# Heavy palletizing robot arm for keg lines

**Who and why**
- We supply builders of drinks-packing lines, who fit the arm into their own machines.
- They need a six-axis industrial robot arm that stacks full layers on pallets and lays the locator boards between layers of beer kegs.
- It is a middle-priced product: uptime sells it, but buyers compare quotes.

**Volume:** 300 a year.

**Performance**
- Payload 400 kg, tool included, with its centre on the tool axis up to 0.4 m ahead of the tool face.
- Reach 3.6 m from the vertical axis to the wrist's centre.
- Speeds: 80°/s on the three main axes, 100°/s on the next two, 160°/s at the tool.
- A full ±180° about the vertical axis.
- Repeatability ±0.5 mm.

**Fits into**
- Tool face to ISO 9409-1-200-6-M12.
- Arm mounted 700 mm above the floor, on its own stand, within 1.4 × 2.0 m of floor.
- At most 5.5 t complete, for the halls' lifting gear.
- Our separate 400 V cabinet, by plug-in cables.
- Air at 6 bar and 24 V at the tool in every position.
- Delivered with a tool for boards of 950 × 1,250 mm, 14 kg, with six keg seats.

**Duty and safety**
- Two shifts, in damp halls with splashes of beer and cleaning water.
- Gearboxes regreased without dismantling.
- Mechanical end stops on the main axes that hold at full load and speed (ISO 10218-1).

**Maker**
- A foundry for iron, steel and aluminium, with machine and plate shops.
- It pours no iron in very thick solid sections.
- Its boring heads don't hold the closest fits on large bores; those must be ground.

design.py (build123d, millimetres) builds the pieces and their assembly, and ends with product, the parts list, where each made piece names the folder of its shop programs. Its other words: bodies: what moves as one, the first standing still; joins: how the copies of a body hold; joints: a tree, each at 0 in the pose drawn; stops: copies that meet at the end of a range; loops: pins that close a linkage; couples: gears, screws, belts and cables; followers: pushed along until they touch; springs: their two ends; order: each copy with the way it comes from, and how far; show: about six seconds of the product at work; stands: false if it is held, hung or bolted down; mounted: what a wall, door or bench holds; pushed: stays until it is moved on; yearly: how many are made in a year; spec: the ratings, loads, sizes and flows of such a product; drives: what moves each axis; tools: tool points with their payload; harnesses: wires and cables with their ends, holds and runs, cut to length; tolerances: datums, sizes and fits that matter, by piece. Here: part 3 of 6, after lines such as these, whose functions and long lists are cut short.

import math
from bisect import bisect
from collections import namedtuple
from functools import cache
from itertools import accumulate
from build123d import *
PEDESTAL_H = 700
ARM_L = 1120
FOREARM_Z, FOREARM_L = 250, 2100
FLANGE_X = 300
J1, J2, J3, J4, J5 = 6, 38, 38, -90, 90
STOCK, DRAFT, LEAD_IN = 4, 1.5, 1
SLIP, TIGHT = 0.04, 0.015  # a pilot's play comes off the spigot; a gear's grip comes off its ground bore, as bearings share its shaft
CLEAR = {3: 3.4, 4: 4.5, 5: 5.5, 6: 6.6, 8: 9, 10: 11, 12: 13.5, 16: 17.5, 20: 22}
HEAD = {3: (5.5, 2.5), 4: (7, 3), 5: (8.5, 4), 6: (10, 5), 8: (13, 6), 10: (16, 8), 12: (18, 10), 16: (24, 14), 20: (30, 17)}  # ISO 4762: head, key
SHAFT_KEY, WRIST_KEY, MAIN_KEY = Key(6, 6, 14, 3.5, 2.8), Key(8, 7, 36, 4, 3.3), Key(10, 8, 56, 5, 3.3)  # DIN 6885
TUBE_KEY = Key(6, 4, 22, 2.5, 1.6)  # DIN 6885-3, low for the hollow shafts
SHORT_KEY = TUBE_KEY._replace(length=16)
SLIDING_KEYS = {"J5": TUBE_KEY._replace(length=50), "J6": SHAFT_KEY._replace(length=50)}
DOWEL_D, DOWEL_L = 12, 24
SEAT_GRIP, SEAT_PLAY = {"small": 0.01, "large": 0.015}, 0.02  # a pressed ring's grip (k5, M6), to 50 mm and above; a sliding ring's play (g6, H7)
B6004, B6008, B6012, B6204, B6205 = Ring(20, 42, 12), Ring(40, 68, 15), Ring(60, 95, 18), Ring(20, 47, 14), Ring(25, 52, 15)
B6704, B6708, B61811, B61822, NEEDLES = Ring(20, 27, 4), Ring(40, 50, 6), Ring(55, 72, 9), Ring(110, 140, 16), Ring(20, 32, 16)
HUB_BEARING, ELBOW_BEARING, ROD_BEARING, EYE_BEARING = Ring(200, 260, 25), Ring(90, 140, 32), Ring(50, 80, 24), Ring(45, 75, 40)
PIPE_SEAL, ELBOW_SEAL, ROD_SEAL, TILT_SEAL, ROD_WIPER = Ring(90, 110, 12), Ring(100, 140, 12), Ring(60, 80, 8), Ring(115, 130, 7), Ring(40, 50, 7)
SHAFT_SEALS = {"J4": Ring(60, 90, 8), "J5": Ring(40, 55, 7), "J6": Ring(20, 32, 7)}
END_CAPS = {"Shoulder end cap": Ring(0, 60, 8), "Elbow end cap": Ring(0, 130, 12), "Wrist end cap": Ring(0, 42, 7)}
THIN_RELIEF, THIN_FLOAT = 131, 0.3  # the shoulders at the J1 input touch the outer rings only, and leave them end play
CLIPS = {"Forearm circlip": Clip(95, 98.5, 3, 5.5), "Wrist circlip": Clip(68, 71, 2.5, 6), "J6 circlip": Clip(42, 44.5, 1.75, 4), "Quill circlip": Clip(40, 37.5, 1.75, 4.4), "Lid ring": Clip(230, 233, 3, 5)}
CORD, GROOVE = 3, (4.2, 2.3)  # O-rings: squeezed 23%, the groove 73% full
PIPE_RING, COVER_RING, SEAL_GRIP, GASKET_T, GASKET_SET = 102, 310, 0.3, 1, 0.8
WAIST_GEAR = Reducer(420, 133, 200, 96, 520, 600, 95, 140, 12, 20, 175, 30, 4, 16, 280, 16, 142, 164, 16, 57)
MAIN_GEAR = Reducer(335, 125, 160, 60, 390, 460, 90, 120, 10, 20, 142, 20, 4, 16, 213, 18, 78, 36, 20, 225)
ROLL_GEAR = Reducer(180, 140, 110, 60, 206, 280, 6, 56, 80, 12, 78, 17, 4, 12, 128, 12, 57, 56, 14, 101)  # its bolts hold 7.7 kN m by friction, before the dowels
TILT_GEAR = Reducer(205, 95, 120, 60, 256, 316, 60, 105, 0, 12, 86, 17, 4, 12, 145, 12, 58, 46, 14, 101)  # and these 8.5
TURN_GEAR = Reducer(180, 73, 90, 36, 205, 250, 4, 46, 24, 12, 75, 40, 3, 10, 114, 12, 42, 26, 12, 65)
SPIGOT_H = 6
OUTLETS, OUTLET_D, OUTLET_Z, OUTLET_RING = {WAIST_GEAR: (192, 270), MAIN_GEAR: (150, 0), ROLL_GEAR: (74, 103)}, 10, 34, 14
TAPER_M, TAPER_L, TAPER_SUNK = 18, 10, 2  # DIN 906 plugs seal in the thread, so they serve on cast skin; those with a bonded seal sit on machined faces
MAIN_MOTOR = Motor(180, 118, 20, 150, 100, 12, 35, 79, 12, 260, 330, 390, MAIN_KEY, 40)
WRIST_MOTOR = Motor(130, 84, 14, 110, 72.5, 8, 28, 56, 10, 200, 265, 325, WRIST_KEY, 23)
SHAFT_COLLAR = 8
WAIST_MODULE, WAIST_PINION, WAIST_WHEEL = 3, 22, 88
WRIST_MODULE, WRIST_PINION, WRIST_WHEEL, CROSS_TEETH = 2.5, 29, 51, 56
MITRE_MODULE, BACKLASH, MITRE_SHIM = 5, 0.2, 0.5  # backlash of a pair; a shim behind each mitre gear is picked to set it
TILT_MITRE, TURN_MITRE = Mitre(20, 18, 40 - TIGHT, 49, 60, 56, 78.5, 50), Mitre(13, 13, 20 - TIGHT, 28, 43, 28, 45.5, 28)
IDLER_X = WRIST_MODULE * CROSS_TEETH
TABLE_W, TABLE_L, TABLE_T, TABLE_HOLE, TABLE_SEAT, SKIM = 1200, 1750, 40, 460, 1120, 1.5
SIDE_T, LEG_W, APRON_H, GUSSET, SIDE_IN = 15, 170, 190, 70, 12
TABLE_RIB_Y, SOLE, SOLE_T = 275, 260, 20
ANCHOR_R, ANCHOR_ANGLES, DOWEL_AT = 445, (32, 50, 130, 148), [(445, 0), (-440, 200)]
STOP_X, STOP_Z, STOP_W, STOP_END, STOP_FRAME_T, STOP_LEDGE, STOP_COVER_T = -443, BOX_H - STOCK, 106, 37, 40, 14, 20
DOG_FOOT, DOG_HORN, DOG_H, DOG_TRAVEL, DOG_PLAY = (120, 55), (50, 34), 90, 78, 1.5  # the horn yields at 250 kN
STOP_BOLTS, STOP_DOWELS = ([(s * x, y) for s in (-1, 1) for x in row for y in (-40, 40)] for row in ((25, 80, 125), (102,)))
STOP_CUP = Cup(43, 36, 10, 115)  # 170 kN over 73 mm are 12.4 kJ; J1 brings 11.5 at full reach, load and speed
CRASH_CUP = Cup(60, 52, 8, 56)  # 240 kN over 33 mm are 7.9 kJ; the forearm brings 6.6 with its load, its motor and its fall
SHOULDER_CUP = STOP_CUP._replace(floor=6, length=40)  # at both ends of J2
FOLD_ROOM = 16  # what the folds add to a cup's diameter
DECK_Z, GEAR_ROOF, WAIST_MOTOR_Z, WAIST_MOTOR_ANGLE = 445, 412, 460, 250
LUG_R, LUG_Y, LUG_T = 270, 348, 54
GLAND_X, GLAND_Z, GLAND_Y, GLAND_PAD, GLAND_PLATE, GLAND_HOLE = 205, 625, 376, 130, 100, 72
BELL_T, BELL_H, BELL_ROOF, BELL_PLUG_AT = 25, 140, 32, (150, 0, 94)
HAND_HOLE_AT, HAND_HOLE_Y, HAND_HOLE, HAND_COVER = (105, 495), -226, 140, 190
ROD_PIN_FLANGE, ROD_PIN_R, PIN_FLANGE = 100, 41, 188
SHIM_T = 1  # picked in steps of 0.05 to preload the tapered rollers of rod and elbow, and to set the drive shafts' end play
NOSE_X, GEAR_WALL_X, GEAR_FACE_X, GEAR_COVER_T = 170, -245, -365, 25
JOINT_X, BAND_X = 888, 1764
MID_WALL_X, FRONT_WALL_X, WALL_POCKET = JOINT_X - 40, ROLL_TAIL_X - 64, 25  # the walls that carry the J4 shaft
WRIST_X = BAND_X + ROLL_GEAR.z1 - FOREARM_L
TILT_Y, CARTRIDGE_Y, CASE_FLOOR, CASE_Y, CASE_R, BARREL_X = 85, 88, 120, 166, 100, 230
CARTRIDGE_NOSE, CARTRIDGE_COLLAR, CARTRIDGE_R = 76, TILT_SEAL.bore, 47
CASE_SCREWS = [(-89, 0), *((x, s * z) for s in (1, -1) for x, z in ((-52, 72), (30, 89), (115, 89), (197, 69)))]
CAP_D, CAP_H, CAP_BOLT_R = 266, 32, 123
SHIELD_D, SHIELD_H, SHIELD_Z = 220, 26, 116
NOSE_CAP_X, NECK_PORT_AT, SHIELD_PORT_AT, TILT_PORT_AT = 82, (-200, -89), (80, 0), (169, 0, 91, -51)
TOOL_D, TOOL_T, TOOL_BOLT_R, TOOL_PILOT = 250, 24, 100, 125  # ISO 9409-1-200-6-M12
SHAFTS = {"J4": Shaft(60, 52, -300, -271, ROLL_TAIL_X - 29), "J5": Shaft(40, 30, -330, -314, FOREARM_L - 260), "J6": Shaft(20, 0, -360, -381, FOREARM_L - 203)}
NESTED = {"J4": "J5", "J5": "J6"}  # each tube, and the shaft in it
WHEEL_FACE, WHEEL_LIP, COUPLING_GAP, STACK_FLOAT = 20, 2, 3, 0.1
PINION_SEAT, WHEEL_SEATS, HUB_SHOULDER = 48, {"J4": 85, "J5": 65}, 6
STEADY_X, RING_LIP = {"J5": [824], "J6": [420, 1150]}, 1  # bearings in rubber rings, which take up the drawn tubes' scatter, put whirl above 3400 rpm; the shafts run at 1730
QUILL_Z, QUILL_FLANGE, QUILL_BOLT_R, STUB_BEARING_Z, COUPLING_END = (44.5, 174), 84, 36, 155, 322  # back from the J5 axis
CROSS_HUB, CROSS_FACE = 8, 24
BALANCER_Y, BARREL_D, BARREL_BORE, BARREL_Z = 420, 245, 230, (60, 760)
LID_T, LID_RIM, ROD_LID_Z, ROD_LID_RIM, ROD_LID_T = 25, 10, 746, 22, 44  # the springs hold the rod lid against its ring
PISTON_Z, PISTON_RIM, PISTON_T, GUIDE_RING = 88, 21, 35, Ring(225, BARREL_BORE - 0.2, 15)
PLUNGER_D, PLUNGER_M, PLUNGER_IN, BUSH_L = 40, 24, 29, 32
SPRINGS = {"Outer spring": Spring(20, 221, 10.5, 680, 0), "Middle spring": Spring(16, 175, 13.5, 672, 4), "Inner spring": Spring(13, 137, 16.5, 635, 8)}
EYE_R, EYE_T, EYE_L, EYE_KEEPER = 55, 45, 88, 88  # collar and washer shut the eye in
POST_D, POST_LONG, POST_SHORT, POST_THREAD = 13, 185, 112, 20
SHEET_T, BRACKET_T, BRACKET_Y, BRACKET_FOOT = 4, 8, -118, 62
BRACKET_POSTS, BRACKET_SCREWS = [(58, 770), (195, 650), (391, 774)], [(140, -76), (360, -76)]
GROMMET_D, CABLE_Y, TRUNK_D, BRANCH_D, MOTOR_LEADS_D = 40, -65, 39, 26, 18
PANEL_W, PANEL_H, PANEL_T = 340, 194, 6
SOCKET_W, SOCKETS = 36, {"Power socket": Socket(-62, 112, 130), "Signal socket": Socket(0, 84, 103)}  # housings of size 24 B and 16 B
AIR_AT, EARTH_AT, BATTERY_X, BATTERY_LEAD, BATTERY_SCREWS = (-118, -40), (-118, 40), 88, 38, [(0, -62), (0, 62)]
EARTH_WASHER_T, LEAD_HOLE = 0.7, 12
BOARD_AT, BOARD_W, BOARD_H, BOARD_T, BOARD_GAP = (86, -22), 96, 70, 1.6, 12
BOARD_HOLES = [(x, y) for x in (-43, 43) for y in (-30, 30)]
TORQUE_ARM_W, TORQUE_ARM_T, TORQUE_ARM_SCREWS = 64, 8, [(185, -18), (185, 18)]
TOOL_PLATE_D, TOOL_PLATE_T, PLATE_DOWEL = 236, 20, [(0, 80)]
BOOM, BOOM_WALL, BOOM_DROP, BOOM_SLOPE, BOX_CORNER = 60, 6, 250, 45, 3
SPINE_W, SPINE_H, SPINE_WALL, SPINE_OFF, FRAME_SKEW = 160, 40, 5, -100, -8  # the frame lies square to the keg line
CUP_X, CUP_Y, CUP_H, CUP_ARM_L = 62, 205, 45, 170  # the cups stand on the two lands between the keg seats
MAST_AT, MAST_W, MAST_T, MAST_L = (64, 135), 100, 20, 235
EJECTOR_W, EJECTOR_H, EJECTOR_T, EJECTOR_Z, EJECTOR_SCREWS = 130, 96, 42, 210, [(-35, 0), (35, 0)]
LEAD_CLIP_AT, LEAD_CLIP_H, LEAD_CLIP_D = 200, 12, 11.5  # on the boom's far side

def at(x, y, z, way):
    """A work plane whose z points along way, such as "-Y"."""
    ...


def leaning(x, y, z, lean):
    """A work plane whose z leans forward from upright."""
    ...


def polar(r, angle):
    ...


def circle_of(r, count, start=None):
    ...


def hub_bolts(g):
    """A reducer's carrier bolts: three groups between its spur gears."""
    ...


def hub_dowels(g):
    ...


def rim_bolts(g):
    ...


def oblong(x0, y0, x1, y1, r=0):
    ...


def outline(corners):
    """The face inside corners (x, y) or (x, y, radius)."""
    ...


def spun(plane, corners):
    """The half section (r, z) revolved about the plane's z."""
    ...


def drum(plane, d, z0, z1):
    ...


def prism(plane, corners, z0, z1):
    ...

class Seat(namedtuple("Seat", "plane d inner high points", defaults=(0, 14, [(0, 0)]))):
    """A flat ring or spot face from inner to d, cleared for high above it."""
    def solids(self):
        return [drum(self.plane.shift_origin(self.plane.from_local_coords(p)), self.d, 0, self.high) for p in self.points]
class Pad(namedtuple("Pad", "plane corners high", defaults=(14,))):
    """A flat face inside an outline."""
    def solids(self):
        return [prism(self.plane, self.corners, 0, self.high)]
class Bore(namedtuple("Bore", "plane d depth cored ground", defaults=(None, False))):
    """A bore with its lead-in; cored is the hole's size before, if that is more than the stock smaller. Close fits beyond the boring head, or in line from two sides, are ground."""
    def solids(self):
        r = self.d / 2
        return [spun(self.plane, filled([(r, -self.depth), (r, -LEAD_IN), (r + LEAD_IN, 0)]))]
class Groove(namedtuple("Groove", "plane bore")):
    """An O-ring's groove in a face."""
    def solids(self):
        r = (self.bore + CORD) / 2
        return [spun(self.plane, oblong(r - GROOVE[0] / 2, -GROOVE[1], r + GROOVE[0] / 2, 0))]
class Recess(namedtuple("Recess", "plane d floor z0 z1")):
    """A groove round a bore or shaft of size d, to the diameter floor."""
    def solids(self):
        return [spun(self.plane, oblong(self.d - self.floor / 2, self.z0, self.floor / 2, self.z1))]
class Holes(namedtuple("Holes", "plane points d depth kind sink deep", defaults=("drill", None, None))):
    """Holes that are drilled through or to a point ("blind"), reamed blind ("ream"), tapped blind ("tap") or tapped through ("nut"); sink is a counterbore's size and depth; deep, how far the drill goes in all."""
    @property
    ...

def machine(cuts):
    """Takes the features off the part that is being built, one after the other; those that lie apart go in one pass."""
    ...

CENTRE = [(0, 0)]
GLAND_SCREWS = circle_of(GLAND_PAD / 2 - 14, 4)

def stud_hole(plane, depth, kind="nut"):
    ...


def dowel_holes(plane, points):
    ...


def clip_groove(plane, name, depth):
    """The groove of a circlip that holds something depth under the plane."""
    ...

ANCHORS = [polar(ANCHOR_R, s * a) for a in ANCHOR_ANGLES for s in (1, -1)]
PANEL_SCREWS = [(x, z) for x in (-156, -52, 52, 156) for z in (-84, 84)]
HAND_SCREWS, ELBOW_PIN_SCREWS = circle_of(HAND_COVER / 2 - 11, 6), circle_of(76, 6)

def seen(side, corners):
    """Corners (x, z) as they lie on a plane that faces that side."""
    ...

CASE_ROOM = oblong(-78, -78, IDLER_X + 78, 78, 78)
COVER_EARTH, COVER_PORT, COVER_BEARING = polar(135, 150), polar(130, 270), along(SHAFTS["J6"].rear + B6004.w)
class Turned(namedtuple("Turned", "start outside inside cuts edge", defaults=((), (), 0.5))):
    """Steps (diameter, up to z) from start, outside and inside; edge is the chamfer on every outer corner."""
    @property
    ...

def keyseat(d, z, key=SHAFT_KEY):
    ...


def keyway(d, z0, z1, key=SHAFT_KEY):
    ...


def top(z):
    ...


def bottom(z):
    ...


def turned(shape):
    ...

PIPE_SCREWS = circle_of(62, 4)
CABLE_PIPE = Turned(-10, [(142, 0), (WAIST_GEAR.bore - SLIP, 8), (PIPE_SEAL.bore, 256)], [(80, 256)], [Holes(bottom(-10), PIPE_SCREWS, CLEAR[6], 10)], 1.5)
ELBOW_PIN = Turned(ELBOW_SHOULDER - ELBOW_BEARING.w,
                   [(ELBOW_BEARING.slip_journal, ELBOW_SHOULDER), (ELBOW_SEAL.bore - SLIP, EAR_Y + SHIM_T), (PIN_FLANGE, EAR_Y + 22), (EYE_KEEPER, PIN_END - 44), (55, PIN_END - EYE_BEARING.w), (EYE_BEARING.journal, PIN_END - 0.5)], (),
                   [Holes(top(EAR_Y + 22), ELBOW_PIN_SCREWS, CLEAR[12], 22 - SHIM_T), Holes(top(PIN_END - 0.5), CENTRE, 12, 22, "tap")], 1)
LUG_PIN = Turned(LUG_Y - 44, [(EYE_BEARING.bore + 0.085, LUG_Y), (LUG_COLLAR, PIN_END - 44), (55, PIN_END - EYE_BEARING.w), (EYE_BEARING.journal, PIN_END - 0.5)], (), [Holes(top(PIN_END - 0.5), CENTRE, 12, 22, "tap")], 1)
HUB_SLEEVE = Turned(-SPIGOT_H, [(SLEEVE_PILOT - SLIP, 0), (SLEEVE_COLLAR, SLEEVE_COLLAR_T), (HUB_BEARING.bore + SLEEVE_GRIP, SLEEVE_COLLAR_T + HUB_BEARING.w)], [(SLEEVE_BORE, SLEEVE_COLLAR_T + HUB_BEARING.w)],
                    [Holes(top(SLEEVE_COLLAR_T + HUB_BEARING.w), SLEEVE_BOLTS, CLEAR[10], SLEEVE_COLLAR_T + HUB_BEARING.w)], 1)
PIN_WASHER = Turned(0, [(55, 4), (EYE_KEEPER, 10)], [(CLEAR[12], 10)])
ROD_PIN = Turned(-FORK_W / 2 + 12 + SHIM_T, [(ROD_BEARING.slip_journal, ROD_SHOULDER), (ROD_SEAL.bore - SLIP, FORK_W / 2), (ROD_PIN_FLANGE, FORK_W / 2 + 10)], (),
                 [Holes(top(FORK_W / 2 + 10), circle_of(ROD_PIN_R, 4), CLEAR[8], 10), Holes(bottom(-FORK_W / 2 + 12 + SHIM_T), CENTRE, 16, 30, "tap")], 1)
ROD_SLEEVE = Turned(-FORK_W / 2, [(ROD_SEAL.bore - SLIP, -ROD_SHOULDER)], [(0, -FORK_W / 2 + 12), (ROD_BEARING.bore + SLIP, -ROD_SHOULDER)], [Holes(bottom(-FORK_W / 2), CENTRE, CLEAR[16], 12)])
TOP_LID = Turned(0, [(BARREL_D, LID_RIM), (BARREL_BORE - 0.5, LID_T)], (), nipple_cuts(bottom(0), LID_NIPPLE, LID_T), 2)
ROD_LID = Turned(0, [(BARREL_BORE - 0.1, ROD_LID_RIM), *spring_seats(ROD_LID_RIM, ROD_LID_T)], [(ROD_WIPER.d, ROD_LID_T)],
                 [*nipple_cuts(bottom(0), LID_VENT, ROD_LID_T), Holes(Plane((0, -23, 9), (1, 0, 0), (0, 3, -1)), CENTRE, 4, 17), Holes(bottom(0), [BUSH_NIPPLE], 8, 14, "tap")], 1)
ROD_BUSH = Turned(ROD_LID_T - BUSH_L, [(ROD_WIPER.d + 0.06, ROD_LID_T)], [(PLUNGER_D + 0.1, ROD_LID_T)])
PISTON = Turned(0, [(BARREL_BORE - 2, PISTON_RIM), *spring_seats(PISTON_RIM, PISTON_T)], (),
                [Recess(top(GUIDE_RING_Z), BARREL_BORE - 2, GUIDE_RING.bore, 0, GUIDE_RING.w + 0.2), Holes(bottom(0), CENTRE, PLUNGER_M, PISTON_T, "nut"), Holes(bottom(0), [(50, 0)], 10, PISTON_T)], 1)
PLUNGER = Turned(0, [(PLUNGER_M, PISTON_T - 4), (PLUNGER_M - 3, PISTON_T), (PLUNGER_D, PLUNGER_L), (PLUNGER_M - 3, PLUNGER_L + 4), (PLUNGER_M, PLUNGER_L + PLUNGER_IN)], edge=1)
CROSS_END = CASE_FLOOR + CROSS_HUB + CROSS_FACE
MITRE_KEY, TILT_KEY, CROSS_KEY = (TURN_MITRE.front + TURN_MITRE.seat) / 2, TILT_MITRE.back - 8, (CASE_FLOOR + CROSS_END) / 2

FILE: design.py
CARTRIDGE = Turned(TURN_MITRE.seat, [(CARTRIDGE_NOSE - SLIP, CARTRIDGE_Y), (CARTRIDGE_COLLAR, CASE_FLOOR - B61822.w), (B61822.journal, CASE_FLOOR)],
                   [(B6004.slip_seat, TURN_MITRE.seat + B6004.w), (37, CASE_FLOOR - B6004.w - STACK_FLOAT), (B6004.slip_seat, CASE_FLOOR)], [Holes(top(CASE_FLOOR), circle_of(CARTRIDGE_R, 6), CLEAR[6], CASE_FLOOR - CARTRIDGE_Y)])
MITRE_TAP = Holes(bottom(TURN_MITRE.front + 0.5), CENTRE, 8, 16, "tap")
CROSS_SHAFT = Turned(TURN_MITRE.front + 0.5, [(B6004.journal, TURN_MITRE.seat + B6004.w), (25, CASE_FLOOR - B6004.w), (B6004.journal, CROSS_END - 0.5)], (),
                     [keyseat(B6004.bore, MITRE_KEY), keyseat(B6004.bore, CROSS_KEY), MITRE_TAP, Holes(top(CROSS_END - 0.5), CENTRE, 8, 16, "tap")])
# The wrist's own input: a quill for J5 on two ball bearings, and in it a stub for J6, on needle rollers under its gear and a ball bearing for the thrust
NEEDLES_END, STUB_BEARING_END, QUILL_BEARING_Z = TURN_MITRE.seat + NEEDLES.w, STUB_BEARING_Z + B6205.w, -WRIST_X - SPIGOT_H
STUB_END, SLEEVE_END = (FOREARM_L - SHAFTS[j].front - COUPLING_GAP for j in ("J6", "J5"))
QUILL_SCREWS, COUPLING_FACE = circle_of(QUILL_BOLT_R, 6), QUILL_Z[1] + 10
J5_QUILL = Turned(QUILL_Z[0], [(B6008.journal, TILT_MITRE.seat + B6008.w), (48, STUB_BEARING_Z - 16), (62, STUB_BEARING_Z - 1), (QUILL_FLANGE, QUILL_Z[1])],
                  [(NEEDLES.slip_seat, NEEDLES_END), (29, STUB_BEARING_Z - 8), (44, STUB_BEARING_Z), (B6205.slip_seat, QUILL_Z[1])],
                  [clip_groove(bottom(0), "Quill circlip", TILT_MITRE.front), keyseat(B6008.bore, TILT_KEY), Holes(top(QUILL_Z[1]), QUILL_SCREWS, 6, 12, "tap")])
J5_COUPLING = Turned(STUB_BEARING_END, [(B6205.d - SLIP, QUILL_Z[1]), (QUILL_FLANGE, COUPLING_FACE), (59, QUILL_BEARING_Z), (B61811.journal, QUILL_BEARING_Z + B61811.w + 2), (52, COUPLING_END)],
                     [(45, SLEEVE_END), (SHAFTS["J5"].d, COUPLING_END)], [Holes(bottom(QUILL_Z[1]), QUILL_SCREWS, CLEAR[6], COUPLING_FACE - QUILL_Z[1])])
J6_STUB = Turned(CROSS_SHAFT.start, [(NEEDLES.journal, NEEDLES_END), (24, STUB_BEARING_Z - 6), (31, STUB_BEARING_Z), (B6205.journal, STUB_BEARING_END - 0.5), (NEEDLES.journal + TIGHT, STUB_END)], (),
                 [keyseat(NEEDLES.bore, MITRE_KEY), keyseat(NEEDLES.bore, STUB_END - 12), MITRE_TAP])
J6_COUPLING = Turned(STUB_BEARING_END, [(34, SLEEVE_END)], [(SHAFTS["J6"].d, SLEEVE_END)], edge=1)
COUPLINGS = {"J5": J5_COUPLING, "J6": J6_COUPLING}
CAP_SCREWS = circle_of(CAP_BOLT_R, 6, 0)
WRIST_CAP = Turned(0, [(CAP_D, CAP_H)], [(SHIELD_D + 0.2, SHIELD_H), (0, CAP_H)], [Holes(top(CAP_H), CAP_SCREWS, CLEAR[6], CAP_H, sink=(11, 7)), Holes(top(CAP_H), [SHIELD_PORT_AT], 24, CAP_H - SHIELD_H)], 2)
TOOL_BOLTS, TOOL_DOWEL = circle_of(TOOL_BOLT_R, 6), [(TOOL_BOLT_R, 0)]
TOOL_FLANGE = Turned(-TOOL_T, [(TOOL_D, 0)], [(TURN_GEAR.spigot, SPIGOT_H + 1 - TOOL_T), (0, -8), (TOOL_PILOT, 0)],
                     [Holes(top(0), hub_bolts(TURN_GEAR), CLEAR[12], TOOL_T, sink=(20, 13)), Holes(top(0), TOOL_BOLTS, 12, TOOL_T, "nut"), Holes(top(0), TOOL_DOWEL, 12, 14, "ream")], 1)
PLATE_BOLTS = circle_of(TOOL_BOLT_R, 6, 0)
TOOL_PLATE = Turned(-SPIGOT_H, [(TOOL_PILOT - SLIP, 0), (TOOL_PLATE_D, TOOL_PLATE_T)], (), [Holes(bottom(0), PLATE_BOLTS, CLEAR[12], TOOL_PLATE_T), Holes(bottom(0), [(x, -y) for x, y in PLATE_DOWEL], 12, 11, "ream")], 1)


def make_cable_pipe():
    return turned(CABLE_PIPE)


def make_hub_sleeve():
    return turned(HUB_SLEEVE)


def make_elbow_pin():
    return turned(ELBOW_PIN)


def make_lug_pin():
    return turned(LUG_PIN)


def make_pin_washer():
    return turned(PIN_WASHER)


def make_rod_pin():
    return turned(ROD_PIN)


def make_rod_sleeve():
    return turned(ROD_SLEEVE)


def make_top_lid():
    return turned(TOP_LID)


def make_rod_lid():
    return turned(ROD_LID)


def make_rod_bush():
    return turned(ROD_BUSH)


def make_piston():
    return turned(PISTON)


def make_piston_rod():
    return turned(PLUNGER)


def make_cartridge():
    return turned(CARTRIDGE)


def make_cross_shaft():
    return turned(CROSS_SHAFT)


def make_quill():
    return turned(J5_QUILL)


def make_stub_shaft():
    return turned(J6_STUB)


def make_coupling(joint):
    shape = COUPLINGS[joint]
    with BuildPart() as p:
        add(turned(shape))
        add(keyway(SHAFTS[joint].d, shape.start, shape.end, SLIDING_KEYS[joint]), mode=Mode.SUBTRACT)
    return p.part


def make_wrist_cap():
    return turned(WRIST_CAP)


def make_tool_flange():
    return turned(TOOL_FLANGE)


def make_tool_plate():
    return turned(TOOL_PLATE)


def cup_shape(cup, hole):
    """The groove near the floor starts the first fold there, and takes the peak off its force."""
    return Turned(0, [(cup.d, cup.length)], [(0, cup.floor), (cup.bore, cup.length)], [Recess(top(cup.floor), cup.d, cup.d - 1, 9, 15), hole])


CUPS = {"Stop cup": cup_shape(STOP_CUP, Holes(bottom(0), CENTRE, 8, STOP_CUP.floor, "nut")),
        **{name: cup_shape(cup, Holes(bottom(0), CENTRE, CLEAR[12], cup.floor)) for name, cup in (("Crash cup", CRASH_CUP), ("Shoulder cup", SHOULDER_CUP))}}


def make_cup(name):
    return turned(CUPS[name])


def post_shape(length):
    return Turned(-length, [(POST_D, -POST_THREAD), (16, -3), (POST_D, 0), (28, 10)])


def make_cable_post(length):
    with BuildPart() as p:
        add(turned(post_shape(length)))
        machine(POST_FLATS)
    return p.part


POST_FLATS = [Pad(top(3), oblong(s * 11, -16, s * 23, 16), 8) for s in (1, -1)]


WHEEL_KEYS, FRONT_KEYS = {"J4": SHORT_KEY, "J5": TUBE_KEY, "J6": SHAFT_KEY}, {"J4": SHORT_KEY, **SLIDING_KEYS}
KEY_ENDS = {"J4": (9.5, 9.5), "J5": (2, 3), "J6": (2, 3)}  # from the ends; J4's keys lie inboard of its seal seats
MID_BEARING_X, FRONT_BEARING_X = MID_WALL_X - WALL_POCKET, FRONT_WALL_X - WALL_POCKET
# Each shaft's diameters, and where they end. Only the rear seats grip, and J5's bearings are bedded in retaining compound; the rest passes freely
SHAFT_STEPS = {
    "J4": [(B6012.journal, GEAR_WALL_X + 30), (SHAFTS["J4"].d - SLIP, MID_BEARING_X - 4), (B6012.slip_journal, MID_WALL_X),
           (SHAFTS["J4"].d - SLIP, FRONT_BEARING_X - 14), (B6012.slip_journal, SHAFTS["J4"].front)],
    "J5": [(SHAFTS["J5"].d - SLIP, SHAFTS["J5"].front)],
    "J6": [(B6204.journal, SHAFTS["J5"].rear + 12), (SHAFTS["J6"].d - SLIP, SHAFTS["J6"].front)]}
WHEEL_TAP = Holes(bottom(SHAFTS["J6"].rear), CENTRE, 10, 18, "tap")  # for the bolt that draws the wheel on

# Where each shaft's two seals begin. It is induction-hardened from one track to the other, and ground; the inner shafts' seals are pressed to a shoulder in the ends of the tube round them
SEAL_X = {"J4": (GEAR_WALL_X + B6012.w + 1, FRONT_BEARING_X - 1 - SHAFT_SEALS["J4"].w), **{j: (SHAFTS[tube].rear, SHAFTS[tube].front - SHAFT_SEALS[j].w) for tube, j in NESTED.items()}}


def shaft_keyseats(joint):
    s, rear, front, (behind, ahead) = SHAFTS[joint], WHEEL_KEYS[joint], FRONT_KEYS[joint], KEY_ENDS[joint]
    return [keyseat(s.d, max(s.rear, s.wheel) + behind + rear.length / 2, rear), keyseat(s.d, s.front - ahead - front.length / 2, front)]


def shaft_shape(joint):
    s, seal = SHAFTS[joint], SHAFT_SEALS.get(NESTED.get(joint))
    inside = [(seal.d, s.rear + seal.w), (s.bore, s.front - seal.w), (seal.d, s.front)] if seal else ()
    holes = [Holes(end, CENTRE, seal.d, seal.w, "blind") for end in (bottom(s.rear), top(s.front))] if seal else [WHEEL_TAP]
    return Turned(s.rear, SHAFT_STEPS[joint], inside, shaft_keyseats(joint) + holes, 0.4)


def make_drive_shaft(joint):
    return turned(shaft_shape(joint))


# ======== Gears

Spur = namedtuple("Spur", "module teeth z0 z1 blank key")


def spur(module, teeth, z0, z1, hub, end, inside, key=None, cuts=()):
    """Teeth from z0 to z1, and a hub from there to end."""
    return Spur(module, teeth, z0, z1, Turned(z0, [(module * (teeth + 2), z1)] + [(hub, end)] * (end > z1), inside, cuts), key)


def pinion_teeth(joint):
    z1 = GEAR_FACE_X - GEAR_COVER_T - SHAFTS[joint].wheel + 1
    return min(z1 - WHEEL_FACE - 2, -WRIST_MOTOR.shaft_l - 2), z1


def gear_hub(seat, z0, z1, outside, inside):
    """Its gear is keyed and shrunk onto the seat from z0 to the shoulder at z1."""
    return Turned(z0, [(seat, z1), *outside], inside, [keyseat(seat, (z0 + z1) / 2, SHORT_KEY)])


def pinion_hub(joint):
    """It carries the pinion out to its wheel, past the end of the motor's shaft."""
    return gear_hub(PINION_SEAT, *pinion_teeth(joint), [(PINION_SEAT + HUB_SHOULDER, -SHAFT_COLLAR)], [(WRIST_MOTOR.shaft, -SHAFT_COLLAR)])


def wheel_hub(joint, shoulder, neck, tail):
    """On a hollow shaft. It holds the next shaft's tail bearing, clear of its own grip; the lip between stops both, and the neck ends on the bearing ahead."""
    s, seat = SHAFTS[joint], WHEEL_SEATS[joint]
    inside = [(tail.slip_seat + TIGHT, s.rear - WHEEL_LIP), (s.d - 4, s.rear), (SHAFT_STEPS[joint][0][0] - 2 * TIGHT, neck[1])]
    return gear_hub(seat, s.wheel, s.wheel + WHEEL_FACE, [(seat + HUB_SHOULDER, s.wheel + WHEEL_FACE + shoulder), neck], inside)


def gear_on(hub, teeth):
    seat, z1 = hub.outside[0]
    return spur(WRIST_MODULE, teeth, hub.start, z1, 0, z1, [(seat - 2 * TIGHT, z1)], SHORT_KEY)


def make_gear_hub(name):
    hub = HUBS[name]
    with BuildPart() as p:
        add(turned(hub))
        add(keyway(hub.inside[-1][0], hub.start, hub.end, HUB_KEYS[name]), mode=Mode.SUBTRACT)
    return p.part


WHEEL_TIP, J6_TEETH = WRIST_MODULE * (WRIST_WHEEL + 2), (SHAFTS["J6"].wheel, SHAFTS["J6"].wheel + WHEEL_FACE)
J5_TAIL_X, J6_TAIL_X = SHAFTS["J4"].rear - WHEEL_LIP - B6008.w, SHAFTS["J5"].rear - WHEEL_LIP - B6204.w
CENTRE_WHEEL_Z, CENTRE_WHEEL_W, CENTRE_WHEEL_BORE, CENTRE_WHEEL_SCREWS = 174, 26, 116, circle_of(70, 6)
CENTRE_WHEEL = spur(WAIST_MODULE, WAIST_WHEEL, 0, CENTRE_WHEEL_W, 0, 0, [(CENTRE_WHEEL_BORE, CENTRE_WHEEL_W)], None, [Holes(top(CENTRE_WHEEL_W), CENTRE_WHEEL_SCREWS, CLEAR[8], CENTRE_WHEEL_W, sink=(15, 9))])
J1_PINION = spur(WAIST_MODULE, WAIST_PINION, -MAIN_MOTOR.shaft_l - 4, -53, 52, -SHAFT_COLLAR, [(MAIN_MOTOR.shaft, -SHAFT_COLLAR)], MAIN_KEY)
HUBS = {"J4 pinion": pinion_hub("J4"), "J5 pinion": pinion_hub("J5"), "J4 wheel": wheel_hub("J4", 12, (76, GEAR_WALL_X), B6008), "J5 wheel": wheel_hub("J5", 6, (54, J5_TAIL_X), B6204)}
HUB_KEYS = dict(zip(HUBS, (WRIST_KEY, WRIST_KEY, WHEEL_KEYS["J4"], WHEEL_KEYS["J5"])))
PINIONS = {**{j: gear_on(HUBS[f"{j} pinion"], WRIST_PINION) for j in NESTED}, "J6": spur(WRIST_MODULE, WRIST_PINION, *pinion_teeth("J6"), 44, -SHAFT_COLLAR, [(WRIST_MOTOR.shaft, -SHAFT_COLLAR)], WRIST_KEY)}
WHEELS = {**{j: gear_on(HUBS[f"{j} wheel"], WRIST_WHEEL) for j in NESTED},
          "J6": Spur(WRIST_MODULE, WRIST_WHEEL, *J6_TEETH, Turned(COVER_BEARING.origin.X, [(32, J6_TEETH[0]), (WHEEL_TIP, J6_TEETH[1]), (32, J6_TAIL_X)], [(SHAFTS["J6"].d - TIGHT, J6_TAIL_X)]), WHEEL_KEYS["J6"])}
CROSS_GEAR = spur(WRIST_MODULE, CROSS_TEETH, 0, CROSS_FACE, 30, CROSS_FACE + CROSS_HUB - 0.5, [(B6004.bore - TIGHT, CROSS_FACE + CROSS_HUB - 0.5)], SHAFT_KEY)


def half_tooth(module, teeth, r):
    """Half the angle, in radians, that an involute tooth of 20 degrees fills at radius r."""
    pitch, pressure = module * teeth / 2, math.radians(20)
    roll = math.acos(min(pitch * math.cos(pressure) / r, 1))
    return (math.pi * module / 2 - BACKLASH / 2) / (2 * pitch) + math.tan(pressure) - pressure - math.tan(roll) + roll


def make_spur_gear(gear):
    m, pitch = gear.module, gear.module * gear.teeth / 2
    root, tip = pitch - 1.25 * m, pitch + 1.05 * m
    foot = max(pitch * math.cos(math.radians(20)), root)
    flank = lambda r, side: polar(r, 180 / gear.teeth + side * (180 / gear.teeth - math.degrees(half_tooth(m, gear.teeth, r))))
    with BuildPart() as p:
        add(turned(gear.blank))
        with BuildSketch(mode=Mode.PRIVATE) as gap:
            with BuildLine():
                for side in (1, -1):
                    ThreePointArc(flank(foot, side), flank((2 * foot + tip) / 3, side), flank(tip, side))
                Polyline(*dict.fromkeys([flank(foot, 1), flank(root, 1), flank(root, -1), flank(foot, -1)]))
                Polyline(flank(tip, 1), polar(tip + m, 180 / gear.teeth), flank(tip, -1))
            make_face()
        if gear.key:
            add(keyway(gear.blank.inside[-1][0], gear.blank.start, gear.blank.end, gear.key), mode=Mode.SUBTRACT)
        cutter = extrude(Pos(0, 0, gear.z0) * gap.sketch, gear.z1 - gear.z0, dir=(0, 0, 1), mode=Mode.PRIVATE)
        with PolarLocations(0, gear.teeth):
            add(cutter, mode=Mode.SUBTRACT, clean=False)
    return p.part


def mitre_point(g, height, across=0, scale=1):
    """A point of a mitre gear's back cone, so high over the pitch line; the apex is the origin, the axis z."""
    r = MITRE_MODULE * g.teeth / 2
    return Vector(r + height / math.sqrt(2), across, r - height / math.sqrt(2)) * scale


def mitre_toe(g):
    return 1 - g.face / mitre_point(g, 0).length


def mitre_gap(g):
    """Half a tooth gap on the back cone, as (height, across): points of the flank from the tip down, and the bottom of its round root."""
    teeth = g.teeth * math.sqrt(2)
    pitch, points = MITRE_MODULE * teeth / 2, []
    for r in (pitch + height * MITRE_MODULE for height in (1.3, 0.8, 0.3, -0.2, -0.7)):
        angle = math.pi / teeth - half_tooth(MITRE_MODULE, teeth, r)
        points.append((r * math.cos(angle) - pitch, r * math.sin(angle)))
    return [*points, (points[-1][0] - points[-1][1], 0)]


def mitre_blank(g):
    tip, toe = mitre_point(g, MITRE_MODULE), mitre_point(g, MITRE_MODULE, 0, mitre_toe(g))
    hub = [(g.hub / 2, g.rim), (g.hub / 2, g.back - 2), (g.boss / 2, g.back - 2)] if g.hub > g.boss else [(g.boss / 2, g.rim)]
    return [(g.bore / 2 + 0.5, g.front), (toe.X + toe.Z - g.front, g.front), (toe.X, toe.Z), (tip.X, tip.Z), (tip.X + tip.Z - g.rim, g.rim), *hub, (g.boss / 2, g.back),
            (g.bore / 2 + 0.5, g.back), (g.bore / 2, g.back - 0.5), (g.bore / 2, g.front + 0.5)]


def make_mitre_gear(g):
    *flank, root = mitre_gap(g)

    def gap(scale):
        sides = [[mitre_point(g, h, s * w, scale) for h, w in flank] for s in (1, -1)]
        return Wire([Edge.make_spline(sides[0]), Edge.make_three_point_arc(sides[0][-1], mitre_point(g, *root, scale), sides[1][-1]),
                     Edge.make_spline(sides[1][::-1]), Edge.make_line(sides[1][0], sides[0][0])])

    with BuildPart() as p:
        with BuildSketch(Plane.XZ):
            Polygon(*mitre_blank(g), align=None)
        revolve(axis=Axis.Z)
        cutter = Solid.make_loft([gap(mitre_toe(g) - 0.06), gap(1.04)], ruled=True)
        add([Rot(0, 0, 360 * (k + 0.5) / g.teeth) * cutter for k in range(g.teeth)], mode=Mode.SUBTRACT)
        add(keyway(g.bore, g.front, g.back), mode=Mode.SUBTRACT)
    return p.part


# ======== Pieces of plate, sheet and section

def plate(corners, thick, holes=(), windows=(), cuts=()):
    """A flat piece on z = 0; holes are (diameter, points)."""
    with BuildPart() as p:
        with BuildSketch():
            add(outline(corners))
            for window in windows:
                add(outline(window), mode=Mode.SUBTRACT)
            for d, points in holes:
                with Locations(*points):
                    Circle(d / 2, mode=Mode.SUBTRACT)
        extrude(amount=thick)
        machine(cuts)
    return p.part


def centred(w, h, r=0):
    return oblong(-w / 2, -h / 2, w / 2, h / 2, r)


def disc(d):
    return centred(d, d, d / 2)


TABLE_Z = PEDESTAL_H + SKIM - TABLE_T
TABLE_CUTS = [Seat(top(TABLE_T - SKIM), TABLE_SEAT, TABLE_HOLE, SKIM), Holes(top(TABLE_T - SKIM), DOWEL_AT, 20, 24, "ream")]
TABLE_JIG = [Holes(top(TABLE_T - SKIM), ANCHORS, 20, TABLE_T - SKIM, "nut")]
FRAME_W, FRAME_L = TABLE_W - 2 * SIDE_IN - 2 * SIDE_T, TABLE_L - 2 * SIDE_IN


def make_pedestal_top(cuts=TABLE_CUTS + TABLE_JIG):
    return plate(centred(TABLE_W, TABLE_L, 30), TABLE_T, [(TABLE_HOLE, CENTRE)], cuts=cuts)


def make_pedestal_side(length):
    a, b, under = length / 2, length / 2 - LEG_W, TABLE_Z - APRON_H
    return plate([(-a, SOLE_T), (-b, SOLE_T), (-b, under, GUSSET), (b, under, GUSSET), (b, SOLE_T), (a, SOLE_T), (a, TABLE_Z), (-a, TABLE_Z)], SIDE_T)


def make_pedestal_rib():
    return plate(oblong(-FRAME_W / 2, TABLE_Z - APRON_H + 20, FRAME_W / 2, TABLE_Z), SIDE_T)


def make_pedestal_sole():
    return plate(centred(SOLE, SOLE, 15), SOLE_T, [(26, [(-70, -70), (20, -70), (-70, 20)])])  # holes for M24 floor anchors


STOP_WAY, STOP_AXIS, STOP_SINK = 2 * (DOG_TRAVEL + STOP_CUP.length) + DOG_FOOT[0], (STOP_LEDGE + STOP_FRAME_T) / 2, (20, 12)
STOP_PLAN, STOP_RAIL = centred(STOP_WAY + 2 * STOP_END, STOP_W, 8), STOP_WAY / 2 - 64  # the dog's wings run between ledges and cover; beyond them the slot widens for the folds
STOP_QUARTER = [(STOP_RAIL, DOG_HORN[1] / 2 + DOG_PLAY, 3), *((x, (STOP_CUP.d + FOLD_ROOM) / 2 + 1, 4) for x in (STOP_RAIL, STOP_WAY / 2))]
STOP_SLOT = [(a * x, b * y, r) for a, b in ((1, -1), (1, 1), (-1, 1), (-1, -1)) for x, y, r in STOP_QUARTER[::-a * b]]
STOP_FRAME_CUTS = [Pad(top(STOP_LEDGE), centred(2 * STOP_RAIL + 8, DOG_FOOT[1] + 2 * DOG_PLAY), STOP_FRAME_T - STOP_LEDGE)]
STOP_FRAME_HOLES = [Holes(top(STOP_FRAME_T), STOP_BOLTS, CLEAR[12], STOP_FRAME_T), Holes(top(STOP_FRAME_T), STOP_DOWELS, DOWEL_D, STOP_FRAME_T, "ream"),
                    *(Holes(at(s * (STOP_WAY / 2 + STOP_END), 0, STOP_AXIS, out), CENTRE, CLEAR[8], STOP_END) for s, out in ((1, "+X"), (-1, "-X")))]
STOP_COVER_HOLES = [Holes(top(STOP_COVER_T), STOP_BOLTS, CLEAR[12], STOP_COVER_T, sink=STOP_SINK)]
DOG_FOOT_H, DOG_STEP = STOP_FRAME_T - 0.5, (DOG_FOOT[1] - DOG_HORN[1]) / 2
DOG_FLANKS = [oblong(-DOG_FOOT[0] / 2, z0, DOG_FOOT[0] / 2, z1) for z0, z1 in ((DOG_FOOT_H, DOG_H + 4), (STOP_LEDGE - 52, STOP_LEDGE))]
DOG_CUTS = [cut for side in DOG_FLANKS for cut in (Pad(top(DOG_FOOT[1] - DOG_STEP), side, DOG_STEP), Pad(bottom(DOG_STEP), seen(1, side), DOG_STEP))]


def make_stop_frame(cuts=STOP_FRAME_CUTS + STOP_FRAME_HOLES):
    return plate(STOP_PLAN, STOP_FRAME_T, windows=[STOP_SLOT], cuts=cuts)


def make_stop_cover(cuts=STOP_COVER_HOLES):
    return plate(STOP_PLAN, STOP_COVER_T, windows=[STOP_SLOT], cuts=cuts)


def make_stop_dog(cuts=DOG_CUTS):
    back = STOP_FRAME_T + STOP_COVER_T - 6
    side = [(DOG_FOOT[0] / 2, 2, 3), (DOG_FOOT[0] / 2, back, 3), (DOG_HORN[0] / 2, back, 8), (DOG_HORN[0] / 2, DOG_H, 4)]
    return plate(side + [(-x, *rest) for x, *rest in side[::-1]], DOG_FOOT[1], cuts=cuts)


def eye_side(length):
    return [(-EYE_R, -EYE_R, EYE_R), (EYE_R, -EYE_R, EYE_R), (EYE_R, length), (-EYE_R, length)]


EYE_CUTS = [Bore(top(EYE_T), EYE_BEARING.seat, EYE_T)]
EYE_PIERCED = [Holes(top(EYE_T), CENTRE, EYE_BEARING.d - 2 * STOCK, EYE_T)]
EYE_THREAD = [Holes(at(0, EYE_L, EYE_T / 2, "+Y"), CENTRE, PLUNGER_M, PLUNGER_IN + 3, "tap")]


def make_barrel_eye(cuts=EYE_CUTS):
    return plate(eye_side(BARREL_Z[0]), EYE_T, cuts=cuts)


def make_rod_eye(cuts=EYE_CUTS + EYE_THREAD):
    return plate(eye_side(EYE_L), EYE_T, cuts=cuts)


def tube(d, wall, length):
    with BuildPart() as p:
        with BuildSketch():
            Circle(d / 2)
            Circle(d / 2 - wall, mode=Mode.SUBTRACT)
        extrude(amount=length)
    return p.part


def box_tube(w, h, wall, length, cuts=()):
    with BuildPart() as p:
        with BuildSketch():
            RectangleRounded(w, h, BOX_CORNER + wall)
            RectangleRounded(w - 2 * wall, h - 2 * wall, BOX_CORNER, mode=Mode.SUBTRACT)
        extrude(amount=length)
        machine(cuts)
    return p.part


BARREL_L = BARREL_Z[1] - BARREL_Z[0] - LID_RIM
BARREL_CUTS = [Bore(top(BARREL_L), BARREL_BORE + 0.4, BARREL_Z[1] - ROD_LID_Z - 1, BARREL_BORE - 1), clip_groove(top(BARREL_L), "Lid ring", BARREL_Z[1] - ROD_LID_Z)]
PULLED = math.sqrt(ARM_L ** 2 + LUG_R ** 2 - 2 * ARM_L * LUG_R * math.cos(math.radians(J2))) - (ARM_L - LUG_R)
SPRING_Z = {name: (PISTON_Z + PULLED + PISTON_RIM + s.step, ROD_LID_Z - ROD_LID_RIM - s.step) for name, s in SPRINGS.items()}


def make_barrel():
    with BuildPart() as p:
        add(tube(BARREL_D, (BARREL_D - BARREL_BORE) / 2, BARREL_L))
        machine(BARREL_CUTS)
    return p.part


def make_spring(name):
    return tube(SPRINGS[name].d, SPRINGS[name].wire, SPRING_Z[name][1] - SPRING_Z[name][0])


def moved(points, x, y=0):
    return [(a + x, b + y, *r) for a, b, *r in points]


def socket_screws(s):
    return [(x, y) for x in (-16, 16) for y in (-s.screws / 2, s.screws / 2)]


SOCKET_SCREWS = [p for s in SOCKETS.values() for p in moved(socket_screws(s), s.x)]
PANEL_TAPS = [Holes(top(PANEL_T), SOCKET_SCREWS + moved(BATTERY_SCREWS, BATTERY_X), 4, PANEL_T, "nut"),
              Holes(top(PANEL_T), [AIR_AT], 12, PANEL_T, "nut"), Holes(top(PANEL_T), [EARTH_AT], 6, PANEL_T, "nut"), Holes(top(PANEL_T), moved(BOARD_HOLES, *BOARD_AT), 4.2, PANEL_T)]


def make_connector_panel(cuts=PANEL_TAPS):
    return plate(centred(PANEL_W, PANEL_H, 8), PANEL_T, [(CLEAR[6], PANEL_SCREWS), (LEAD_HOLE, [(BATTERY_X, BATTERY_LEAD)])], [moved(centred(SOCKET_W, s.cut, 2), s.x) for s in SOCKETS.values()], cuts)


def make_gland_plate():
    """One of the two halves that close round the grommet on the laid cables."""
    h = GLAND_PLATE / 2
    return plate([(-h, 0.2), (h, 0.2), (h, h, 14), (-h, h, 14)], SHEET_T, [(GROMMET_D, CENTRE), (CLEAR[6], GLAND_SCREWS[:2])])


def make_elbow_shim():
    return plate(disc(PIN_FLANGE), SHIM_T, [(ELBOW_SEAL.bore + 1, CENTRE), (CLEAR[12], ELBOW_PIN_SCREWS)])


def make_hand_cover():
    return plate(disc(HAND_COVER), SHEET_T, [(CLEAR[6], HAND_SCREWS)])


CASE_OUTLINE = [(-CASE_R, -CASE_R, CASE_R), (BARREL_X, -CASE_R, 84), (BARREL_X, CASE_R, 84), (-CASE_R, CASE_R, CASE_R)]
CASE_COVER_T, CASE_PLUG = 12, (IDLER_X / 2, 55)
CASE_COVER_HOLES = [Holes(top(CASE_COVER_T), CASE_SCREWS, CLEAR[6], CASE_COVER_T), Holes(top(CASE_COVER_T), [CASE_PLUG], 12, CASE_COVER_T, "nut"),
                    Holes(top(CASE_COVER_T), TORQUE_ARM_SCREWS, 8, CASE_COVER_T, "nut")]


def make_case_cover(cuts=CASE_COVER_HOLES):
    return plate(CASE_OUTLINE, CASE_COVER_T, cuts=cuts)


def make_case_gasket():
    return plate(CASE_OUTLINE, GASKET_T, [(CLEAR[6], CASE_SCREWS)], [CASE_ROOM])


BRACKET_X = BRACKET_SCREWS[0][0] - 48, BRACKET_POSTS[2][0] + 20
BRACKET_TAPS = [Holes(at(0, BRACKET_Y, 0, "-Y"), BRACKET_POSTS, 16, BRACKET_T, "nut")]


def bracket_web(z0):
    """The cable bracket's two fingers, from z0 up; the first reaches over to the J1 axis."""
    (xa, za), (xb, zb), (xc, zc) = BRACKET_POSTS
    return [(BRACKET_X[0], z0), (xc + 20, z0), (xc + 20, zc + 20, 20), (xc - 20, zc + 20, 19), (xc - 40, DECK_Z + 56, 20), (xb - 10, DECK_Z + 56, 20), (xb + 24, zb + 10, 20), (xa + 12, za + 22, 20), (xa - 20, za + 22, 20), (xa - 20, za - 40, 60),
            (BRACKET_X[0], DECK_Z + 56)]


def make_cable_bracket():
    t, y, z = BRACKET_T, BRACKET_Y, DECK_Z
    with BuildPart() as p:
        add(prism(Plane.YZ, [(y, z + 3 * t), (y, z, 2.5 * t), (y + BRACKET_FOOT, z), (y + BRACKET_FOOT, z + t), (y + t, z + t, 1.5 * t), (y + t, z + 3 * t)], *BRACKET_X))
        add(prism(Plane.XZ, bracket_web(z + 3 * t), -y - t, -y))
        machine([Holes(top(z + t), BRACKET_SCREWS, CLEAR[10], t), *BRACKET_TAPS])
    return p.part


def make_encoder_board():
    return plate(centred(BOARD_W, BOARD_H), BOARD_T, [(3.2, BOARD_HOLES)])


BOOM_L = BOOM_DROP / math.sin(math.radians(BOOM_SLOPE))
BOOM_TAPS = [Holes(Plane((0, BOOM / 2, LEAD_CLIP_AT), (0, 0, 1), (0, 1, 0)), CENTRE, 6, BOOM_WALL, "nut")]
MAST_TAPS = [Holes(at(0, -MAST_T / 2, EJECTOR_Z, "-Y"), EJECTOR_SCREWS, 6, MAST_T, "nut")]
CUP_TAPS = [stud_hole(at(0, -SPINE_H / 2, CUP_ARM_L / 2 + x, "-Y"), SPINE_H) for x in (CUP_X, -CUP_X)]


def make_boom():
    """Mitred to lie on the tool plate and to stand on the spine."""
    with BuildPart() as p:
        add(Pos(0, 0, -BOOM) * box_tube(BOOM, BOOM, BOOM_WALL, BOOM_L + 2 * BOOM))
        split(bisect_by=leaning(0, 0, 0, BOOM_SLOPE))
        split(bisect_by=leaning(0, 0, BOOM_L, BOOM_SLOPE - 90), keep=Keep.BOTTOM)
        machine(BOOM_TAPS)
    return p.part


def make_mast():
    return plate(centred(MAST_W, MAST_T, BOX_CORNER), MAST_L, cuts=MAST_TAPS)


def make_spine():
    return box_tube(SPINE_W, SPINE_H, SPINE_WALL, 2 * CUP_Y - SPINE_H)


def make_cup_arm():
    return plate(centred(SPINE_H, SPINE_H, BOX_CORNER), CUP_ARM_L, cuts=CUP_TAPS)


# ======== Bought parts, to their catalogue sizes

def stack(start, *steps, bore=0, cuts=()):
    return turned(Turned(start, steps, [(bore, steps[-1][1])], cuts, 0))


@cache
def screw(m, length):
    head, key = HEAD[m]
    with BuildPart() as p:
        add(stack(-length, (m, 0), (head, m)))
        with BuildSketch(Plane.XY.offset(m)):
            RegularPolygon(key / 2, 6, major_radius=False)
        extrude(amount=-0.55 * m, mode=Mode.SUBTRACT)
    return p.part


def thin_nut():
    with BuildPart() as p:
        with BuildSketch():
            RegularPolygon(12, 6, major_radius=False)
            Circle(8, mode=Mode.SUBTRACT)
        extrude(amount=8)
    return p.part


def race(b, gap=0):
    """The inner ring's outside, with the row of balls or rollers on it."""
    r, rise = b.bore / 2 + 0.16 * (b.d - b.bore) + gap, 0.2 * (b.d - b.bore)
    return [(r, 0), (r, 0.2 * b.w - gap), (r + rise, 0.35 * b.w - gap), (r + rise, 0.65 * b.w + gap), (r, 0.8 * b.w + gap), (r, b.w)]


def inner_ring(b):
    return spun(Plane.XY, [(b.bore / 2, 0), *race(b), (b.bore / 2, b.w)])


def outer_ring(b):
    """Cage and seals lie back from its faces."""
    (r, _), *row, _ = race(b, 0.2)
    rim, back = b.d / 2 - 0.16 * (b.d - b.bore), min(0.6, b.w / 10)
    return spun(Plane.XY, [(b.d / 2, 0), (rim, 0), (rim, back), (r, back), *row, (r, b.w - back), (rim, b.w - back), (rim, b.w), (b.d / 2, b.w)])


def damping_ring(b, tube):
    """A lip behind the bearing keeps it on while the shaft is pushed into the tube."""
    inner, outer = (b.d + SLIP) / 2, (tube.bore + SEAL_GRIP) / 2
    return spun(Plane.XY, [(inner - RING_LIP, -RING_LIP), (outer, -RING_LIP), (outer, b.w), (inner, b.w), (inner, 0), (inner - RING_LIP, 0)])


def split_ring(d0, d1, thick, gap):
    return plate(disc(max(d0, d1)), thick, [(min(d0, d1), CENTRE)], [oblong(0, -gap / 2, d0 + d1, gap / 2)])


def circlip(name):
    c = CLIPS[name]
    return split_ring(c.groove, c.groove + math.copysign(2 * c.width, c.d - c.groove), c.t, c.d / 8)


def end_cap(name):
    c = END_CAPS[name]
    return turned(Turned(0, [(c.d + SEAL_GRIP, c.w)], [(c.d - 5, c.w - 2.5), (0, c.w)]))


def taper_plug():
    with BuildPart() as p:
        add(stack(-TAPER_L, (TAPER_M, 0)))
        with BuildSketch():
            RegularPolygon(4, 6, major_radius=False)
        extrude(amount=-5, mode=Mode.SUBTRACT)
    return p.part


def grease_nipple():
    return stack(-6, (8, 0), (10, 4), (4, 8), (6.5, 12))


def lip_seal(s):
    lip, rim = (s.bore - SEAL_GRIP) / 2, (s.d + SEAL_GRIP) / 2
    return spun(Plane.XY, [(lip, 0), (rim, 0), (rim, s.w), (rim - 2, s.w), (rim - 2, 2), (lip + 2, 2), (lip + 2, s.w - 2), (lip, s.w - 2)])


def o_ring(bore):
    return Solid.make_torus((bore + CORD) / 2, CORD / 2)


def key(k):
    return prism(Plane.XY, oblong(-k.length / 2, -k.w / 2, k.length / 2, k.w / 2, k.w / 2), -k.seat, k.h - k.seat)


TURN_BEARINGS = TURN_GEAR.length - 2 - B6004.w, 4  # of the J6 input gear: the first locates it, the second floats
# Each reducer's holes: in its case, in its carrier, and the face of the case that seals
REDUCER_HOLES = {
    WAIST_GEAR: ([Holes(bottom(WAIST_GEAR.z0), rim_bolts(WAIST_GEAR), CLEAR[16], 45)],
                 [Holes(bottom(0), hub_bolts(WAIST_GEAR), 20, 38, "tap"), Holes(bottom(-SPIGOT_H), PIPE_SCREWS, 6, 14, "tap"), Groove(bottom(-SPIGOT_H), PIPE_RING), Holes(top(WAIST_GEAR.length), CENTRE, THIN_RELIEF, B61822.w + 2, sink=(B61822.slip_seat, B61822.w))], top(WAIST_GEAR.z1)),
    MAIN_GEAR: ([Holes(top(MAIN_GEAR.z1), rim_bolts(MAIN_GEAR), CLEAR[16], 30)], [Holes(top(MAIN_GEAR.length), hub_bolts(MAIN_GEAR), CLEAR[20], MAIN_GEAR.length)], top(MAIN_GEAR.z1)),
    ROLL_GEAR: ([Holes(top(ROLL_GEAR.z1), rim_bolts(ROLL_GEAR), 12, 24, "tap")],
                [Holes(top(ROLL_GEAR.length), hub_bolts(ROLL_GEAR), CLEAR[12], ROLL_GEAR.length), dowel_holes(bottom(0), hub_dowels(ROLL_GEAR)), Bore(bottom(-SPIGOT_H), B61811.slip_seat, B61811.w + 3)], top(ROLL_GEAR.z1)),
    TILT_GEAR: ([Holes(top(TILT_GEAR.z1), rim_bolts(TILT_GEAR), CLEAR[12], 45), Holes(top(TILT_GEAR.z1), CAP_SCREWS, 6, 14, "tap"), Holes(top(TILT_GEAR.z1), CENTRE, SHIELD_D, 5)],
                [Holes(top(TILT_GEAR.length), hub_bolts(TILT_GEAR), CLEAR[12], TILT_GEAR.length), dowel_holes(bottom(0), hub_dowels(TILT_GEAR)), Holes(bottom(-SPIGOT_H), CENTRE, B6008.seat, B6008.w)], bottom(TILT_GEAR.z0)),
    TURN_GEAR: ([Holes(bottom(TURN_GEAR.z0), rim_bolts(TURN_GEAR), CLEAR[10], 42, sink=(17.5, 11))],
                [Holes(bottom(0), hub_bolts(TURN_GEAR), 12, 24, "tap"), Holes(bottom(-SPIGOT_H), CENTRE, B6004.slip_seat, SPIGOT_H + TURN_BEARINGS[0] + B6004.w), clip_groove(bottom(0), "J6 circlip", TURN_BEARINGS[0])], top(TURN_GEAR.z1))}


def main_bearings(g, gap=0):
    """The two rows of balls between case and carrier, near the case's ends; J4 has tapered rollers, back to back."""
    r, (half, flat, inboard, outboard) = g.carrier / 2 + gap, (8, 6.5, 1, 6) if g is ROLL_GEAR else (6, 2, 3, 3)
    return [spun(row, [(r - 1, -half - gap), (r + inboard, -flat - gap), (r + outboard, flat + gap), (r - 1, half + gap)]) for row in (bottom(SPIGOT_H + 14), top(min(g.z1 + g.tail, g.length) - 12))]


def outlet(g):
    """The grease port in a carrier's output face; its x points outward."""
    r, angle = OUTLETS[g]
    return Plane(polar(r, angle), polar(1, angle), (0, 0, -1))


def reducer_case(g):
    steps = [(g.body - SLIP, g.z0)] * (g.z0 > SPIGOT_H) + [(g.flange, g.z1)] + [(g.body - SEAT_PLAY, g.z1 + g.tail)] * (g.tail > 0)
    with BuildPart() as p:
        add(turned(Turned(min(SPIGOT_H, g.z0), steps, [(g.carrier + 0.6, g.z1 + g.tail)], REDUCER_HOLES[g][0], 1)))
        add([*Groove(REDUCER_HOLES[g][2], g.body + 3).solids(), *main_bearings(g, 0.3)], mode=Mode.SUBTRACT)
    return p.part


def reducer_carrier(g):
    """The output side, with the three spur gears of the first stage on their crankshafts."""
    with BuildPart() as p:
        add(turned(Turned(-SPIGOT_H, [(g.spigot - SLIP, 0), (g.carrier, g.length)], [(g.bore, g.length)], REDUCER_HOLES[g][1], 1)))
        add(main_bearings(g))
        if g in OUTLETS:
            mouth = outlet(g)
            add([*Groove(mouth, OUTLET_RING).solids(), drum(mouth, OUTLET_D, -OUTLET_Z - OUTLET_D, 0), drum(Plane(mouth.offset(-OUTLET_Z).origin, z_dir=mouth.x_dir), OUTLET_D - 1, 0, 20)], mode=Mode.SUBTRACT)
        for r, z, height in ((g.spur_r / 6, g.length, 2), (g.spur_r - g.sun / 2 - 0.5, g.length + 2, g.spur_w)):
            with BuildSketch(Plane.XY.offset(z)):
                with PolarLocations(g.spur_r, 3):
                    Circle(r)
            extrude(amount=height)
    return p.part


BELL_TOP = MAIN_GEAR.z1 + BELL_H
J4_END = BAND_X + ROLL_GEAR.z1 - SHAFTS["J4"].front
J6_APEX = FLANGE_X - TOOL_T - IDLER_X
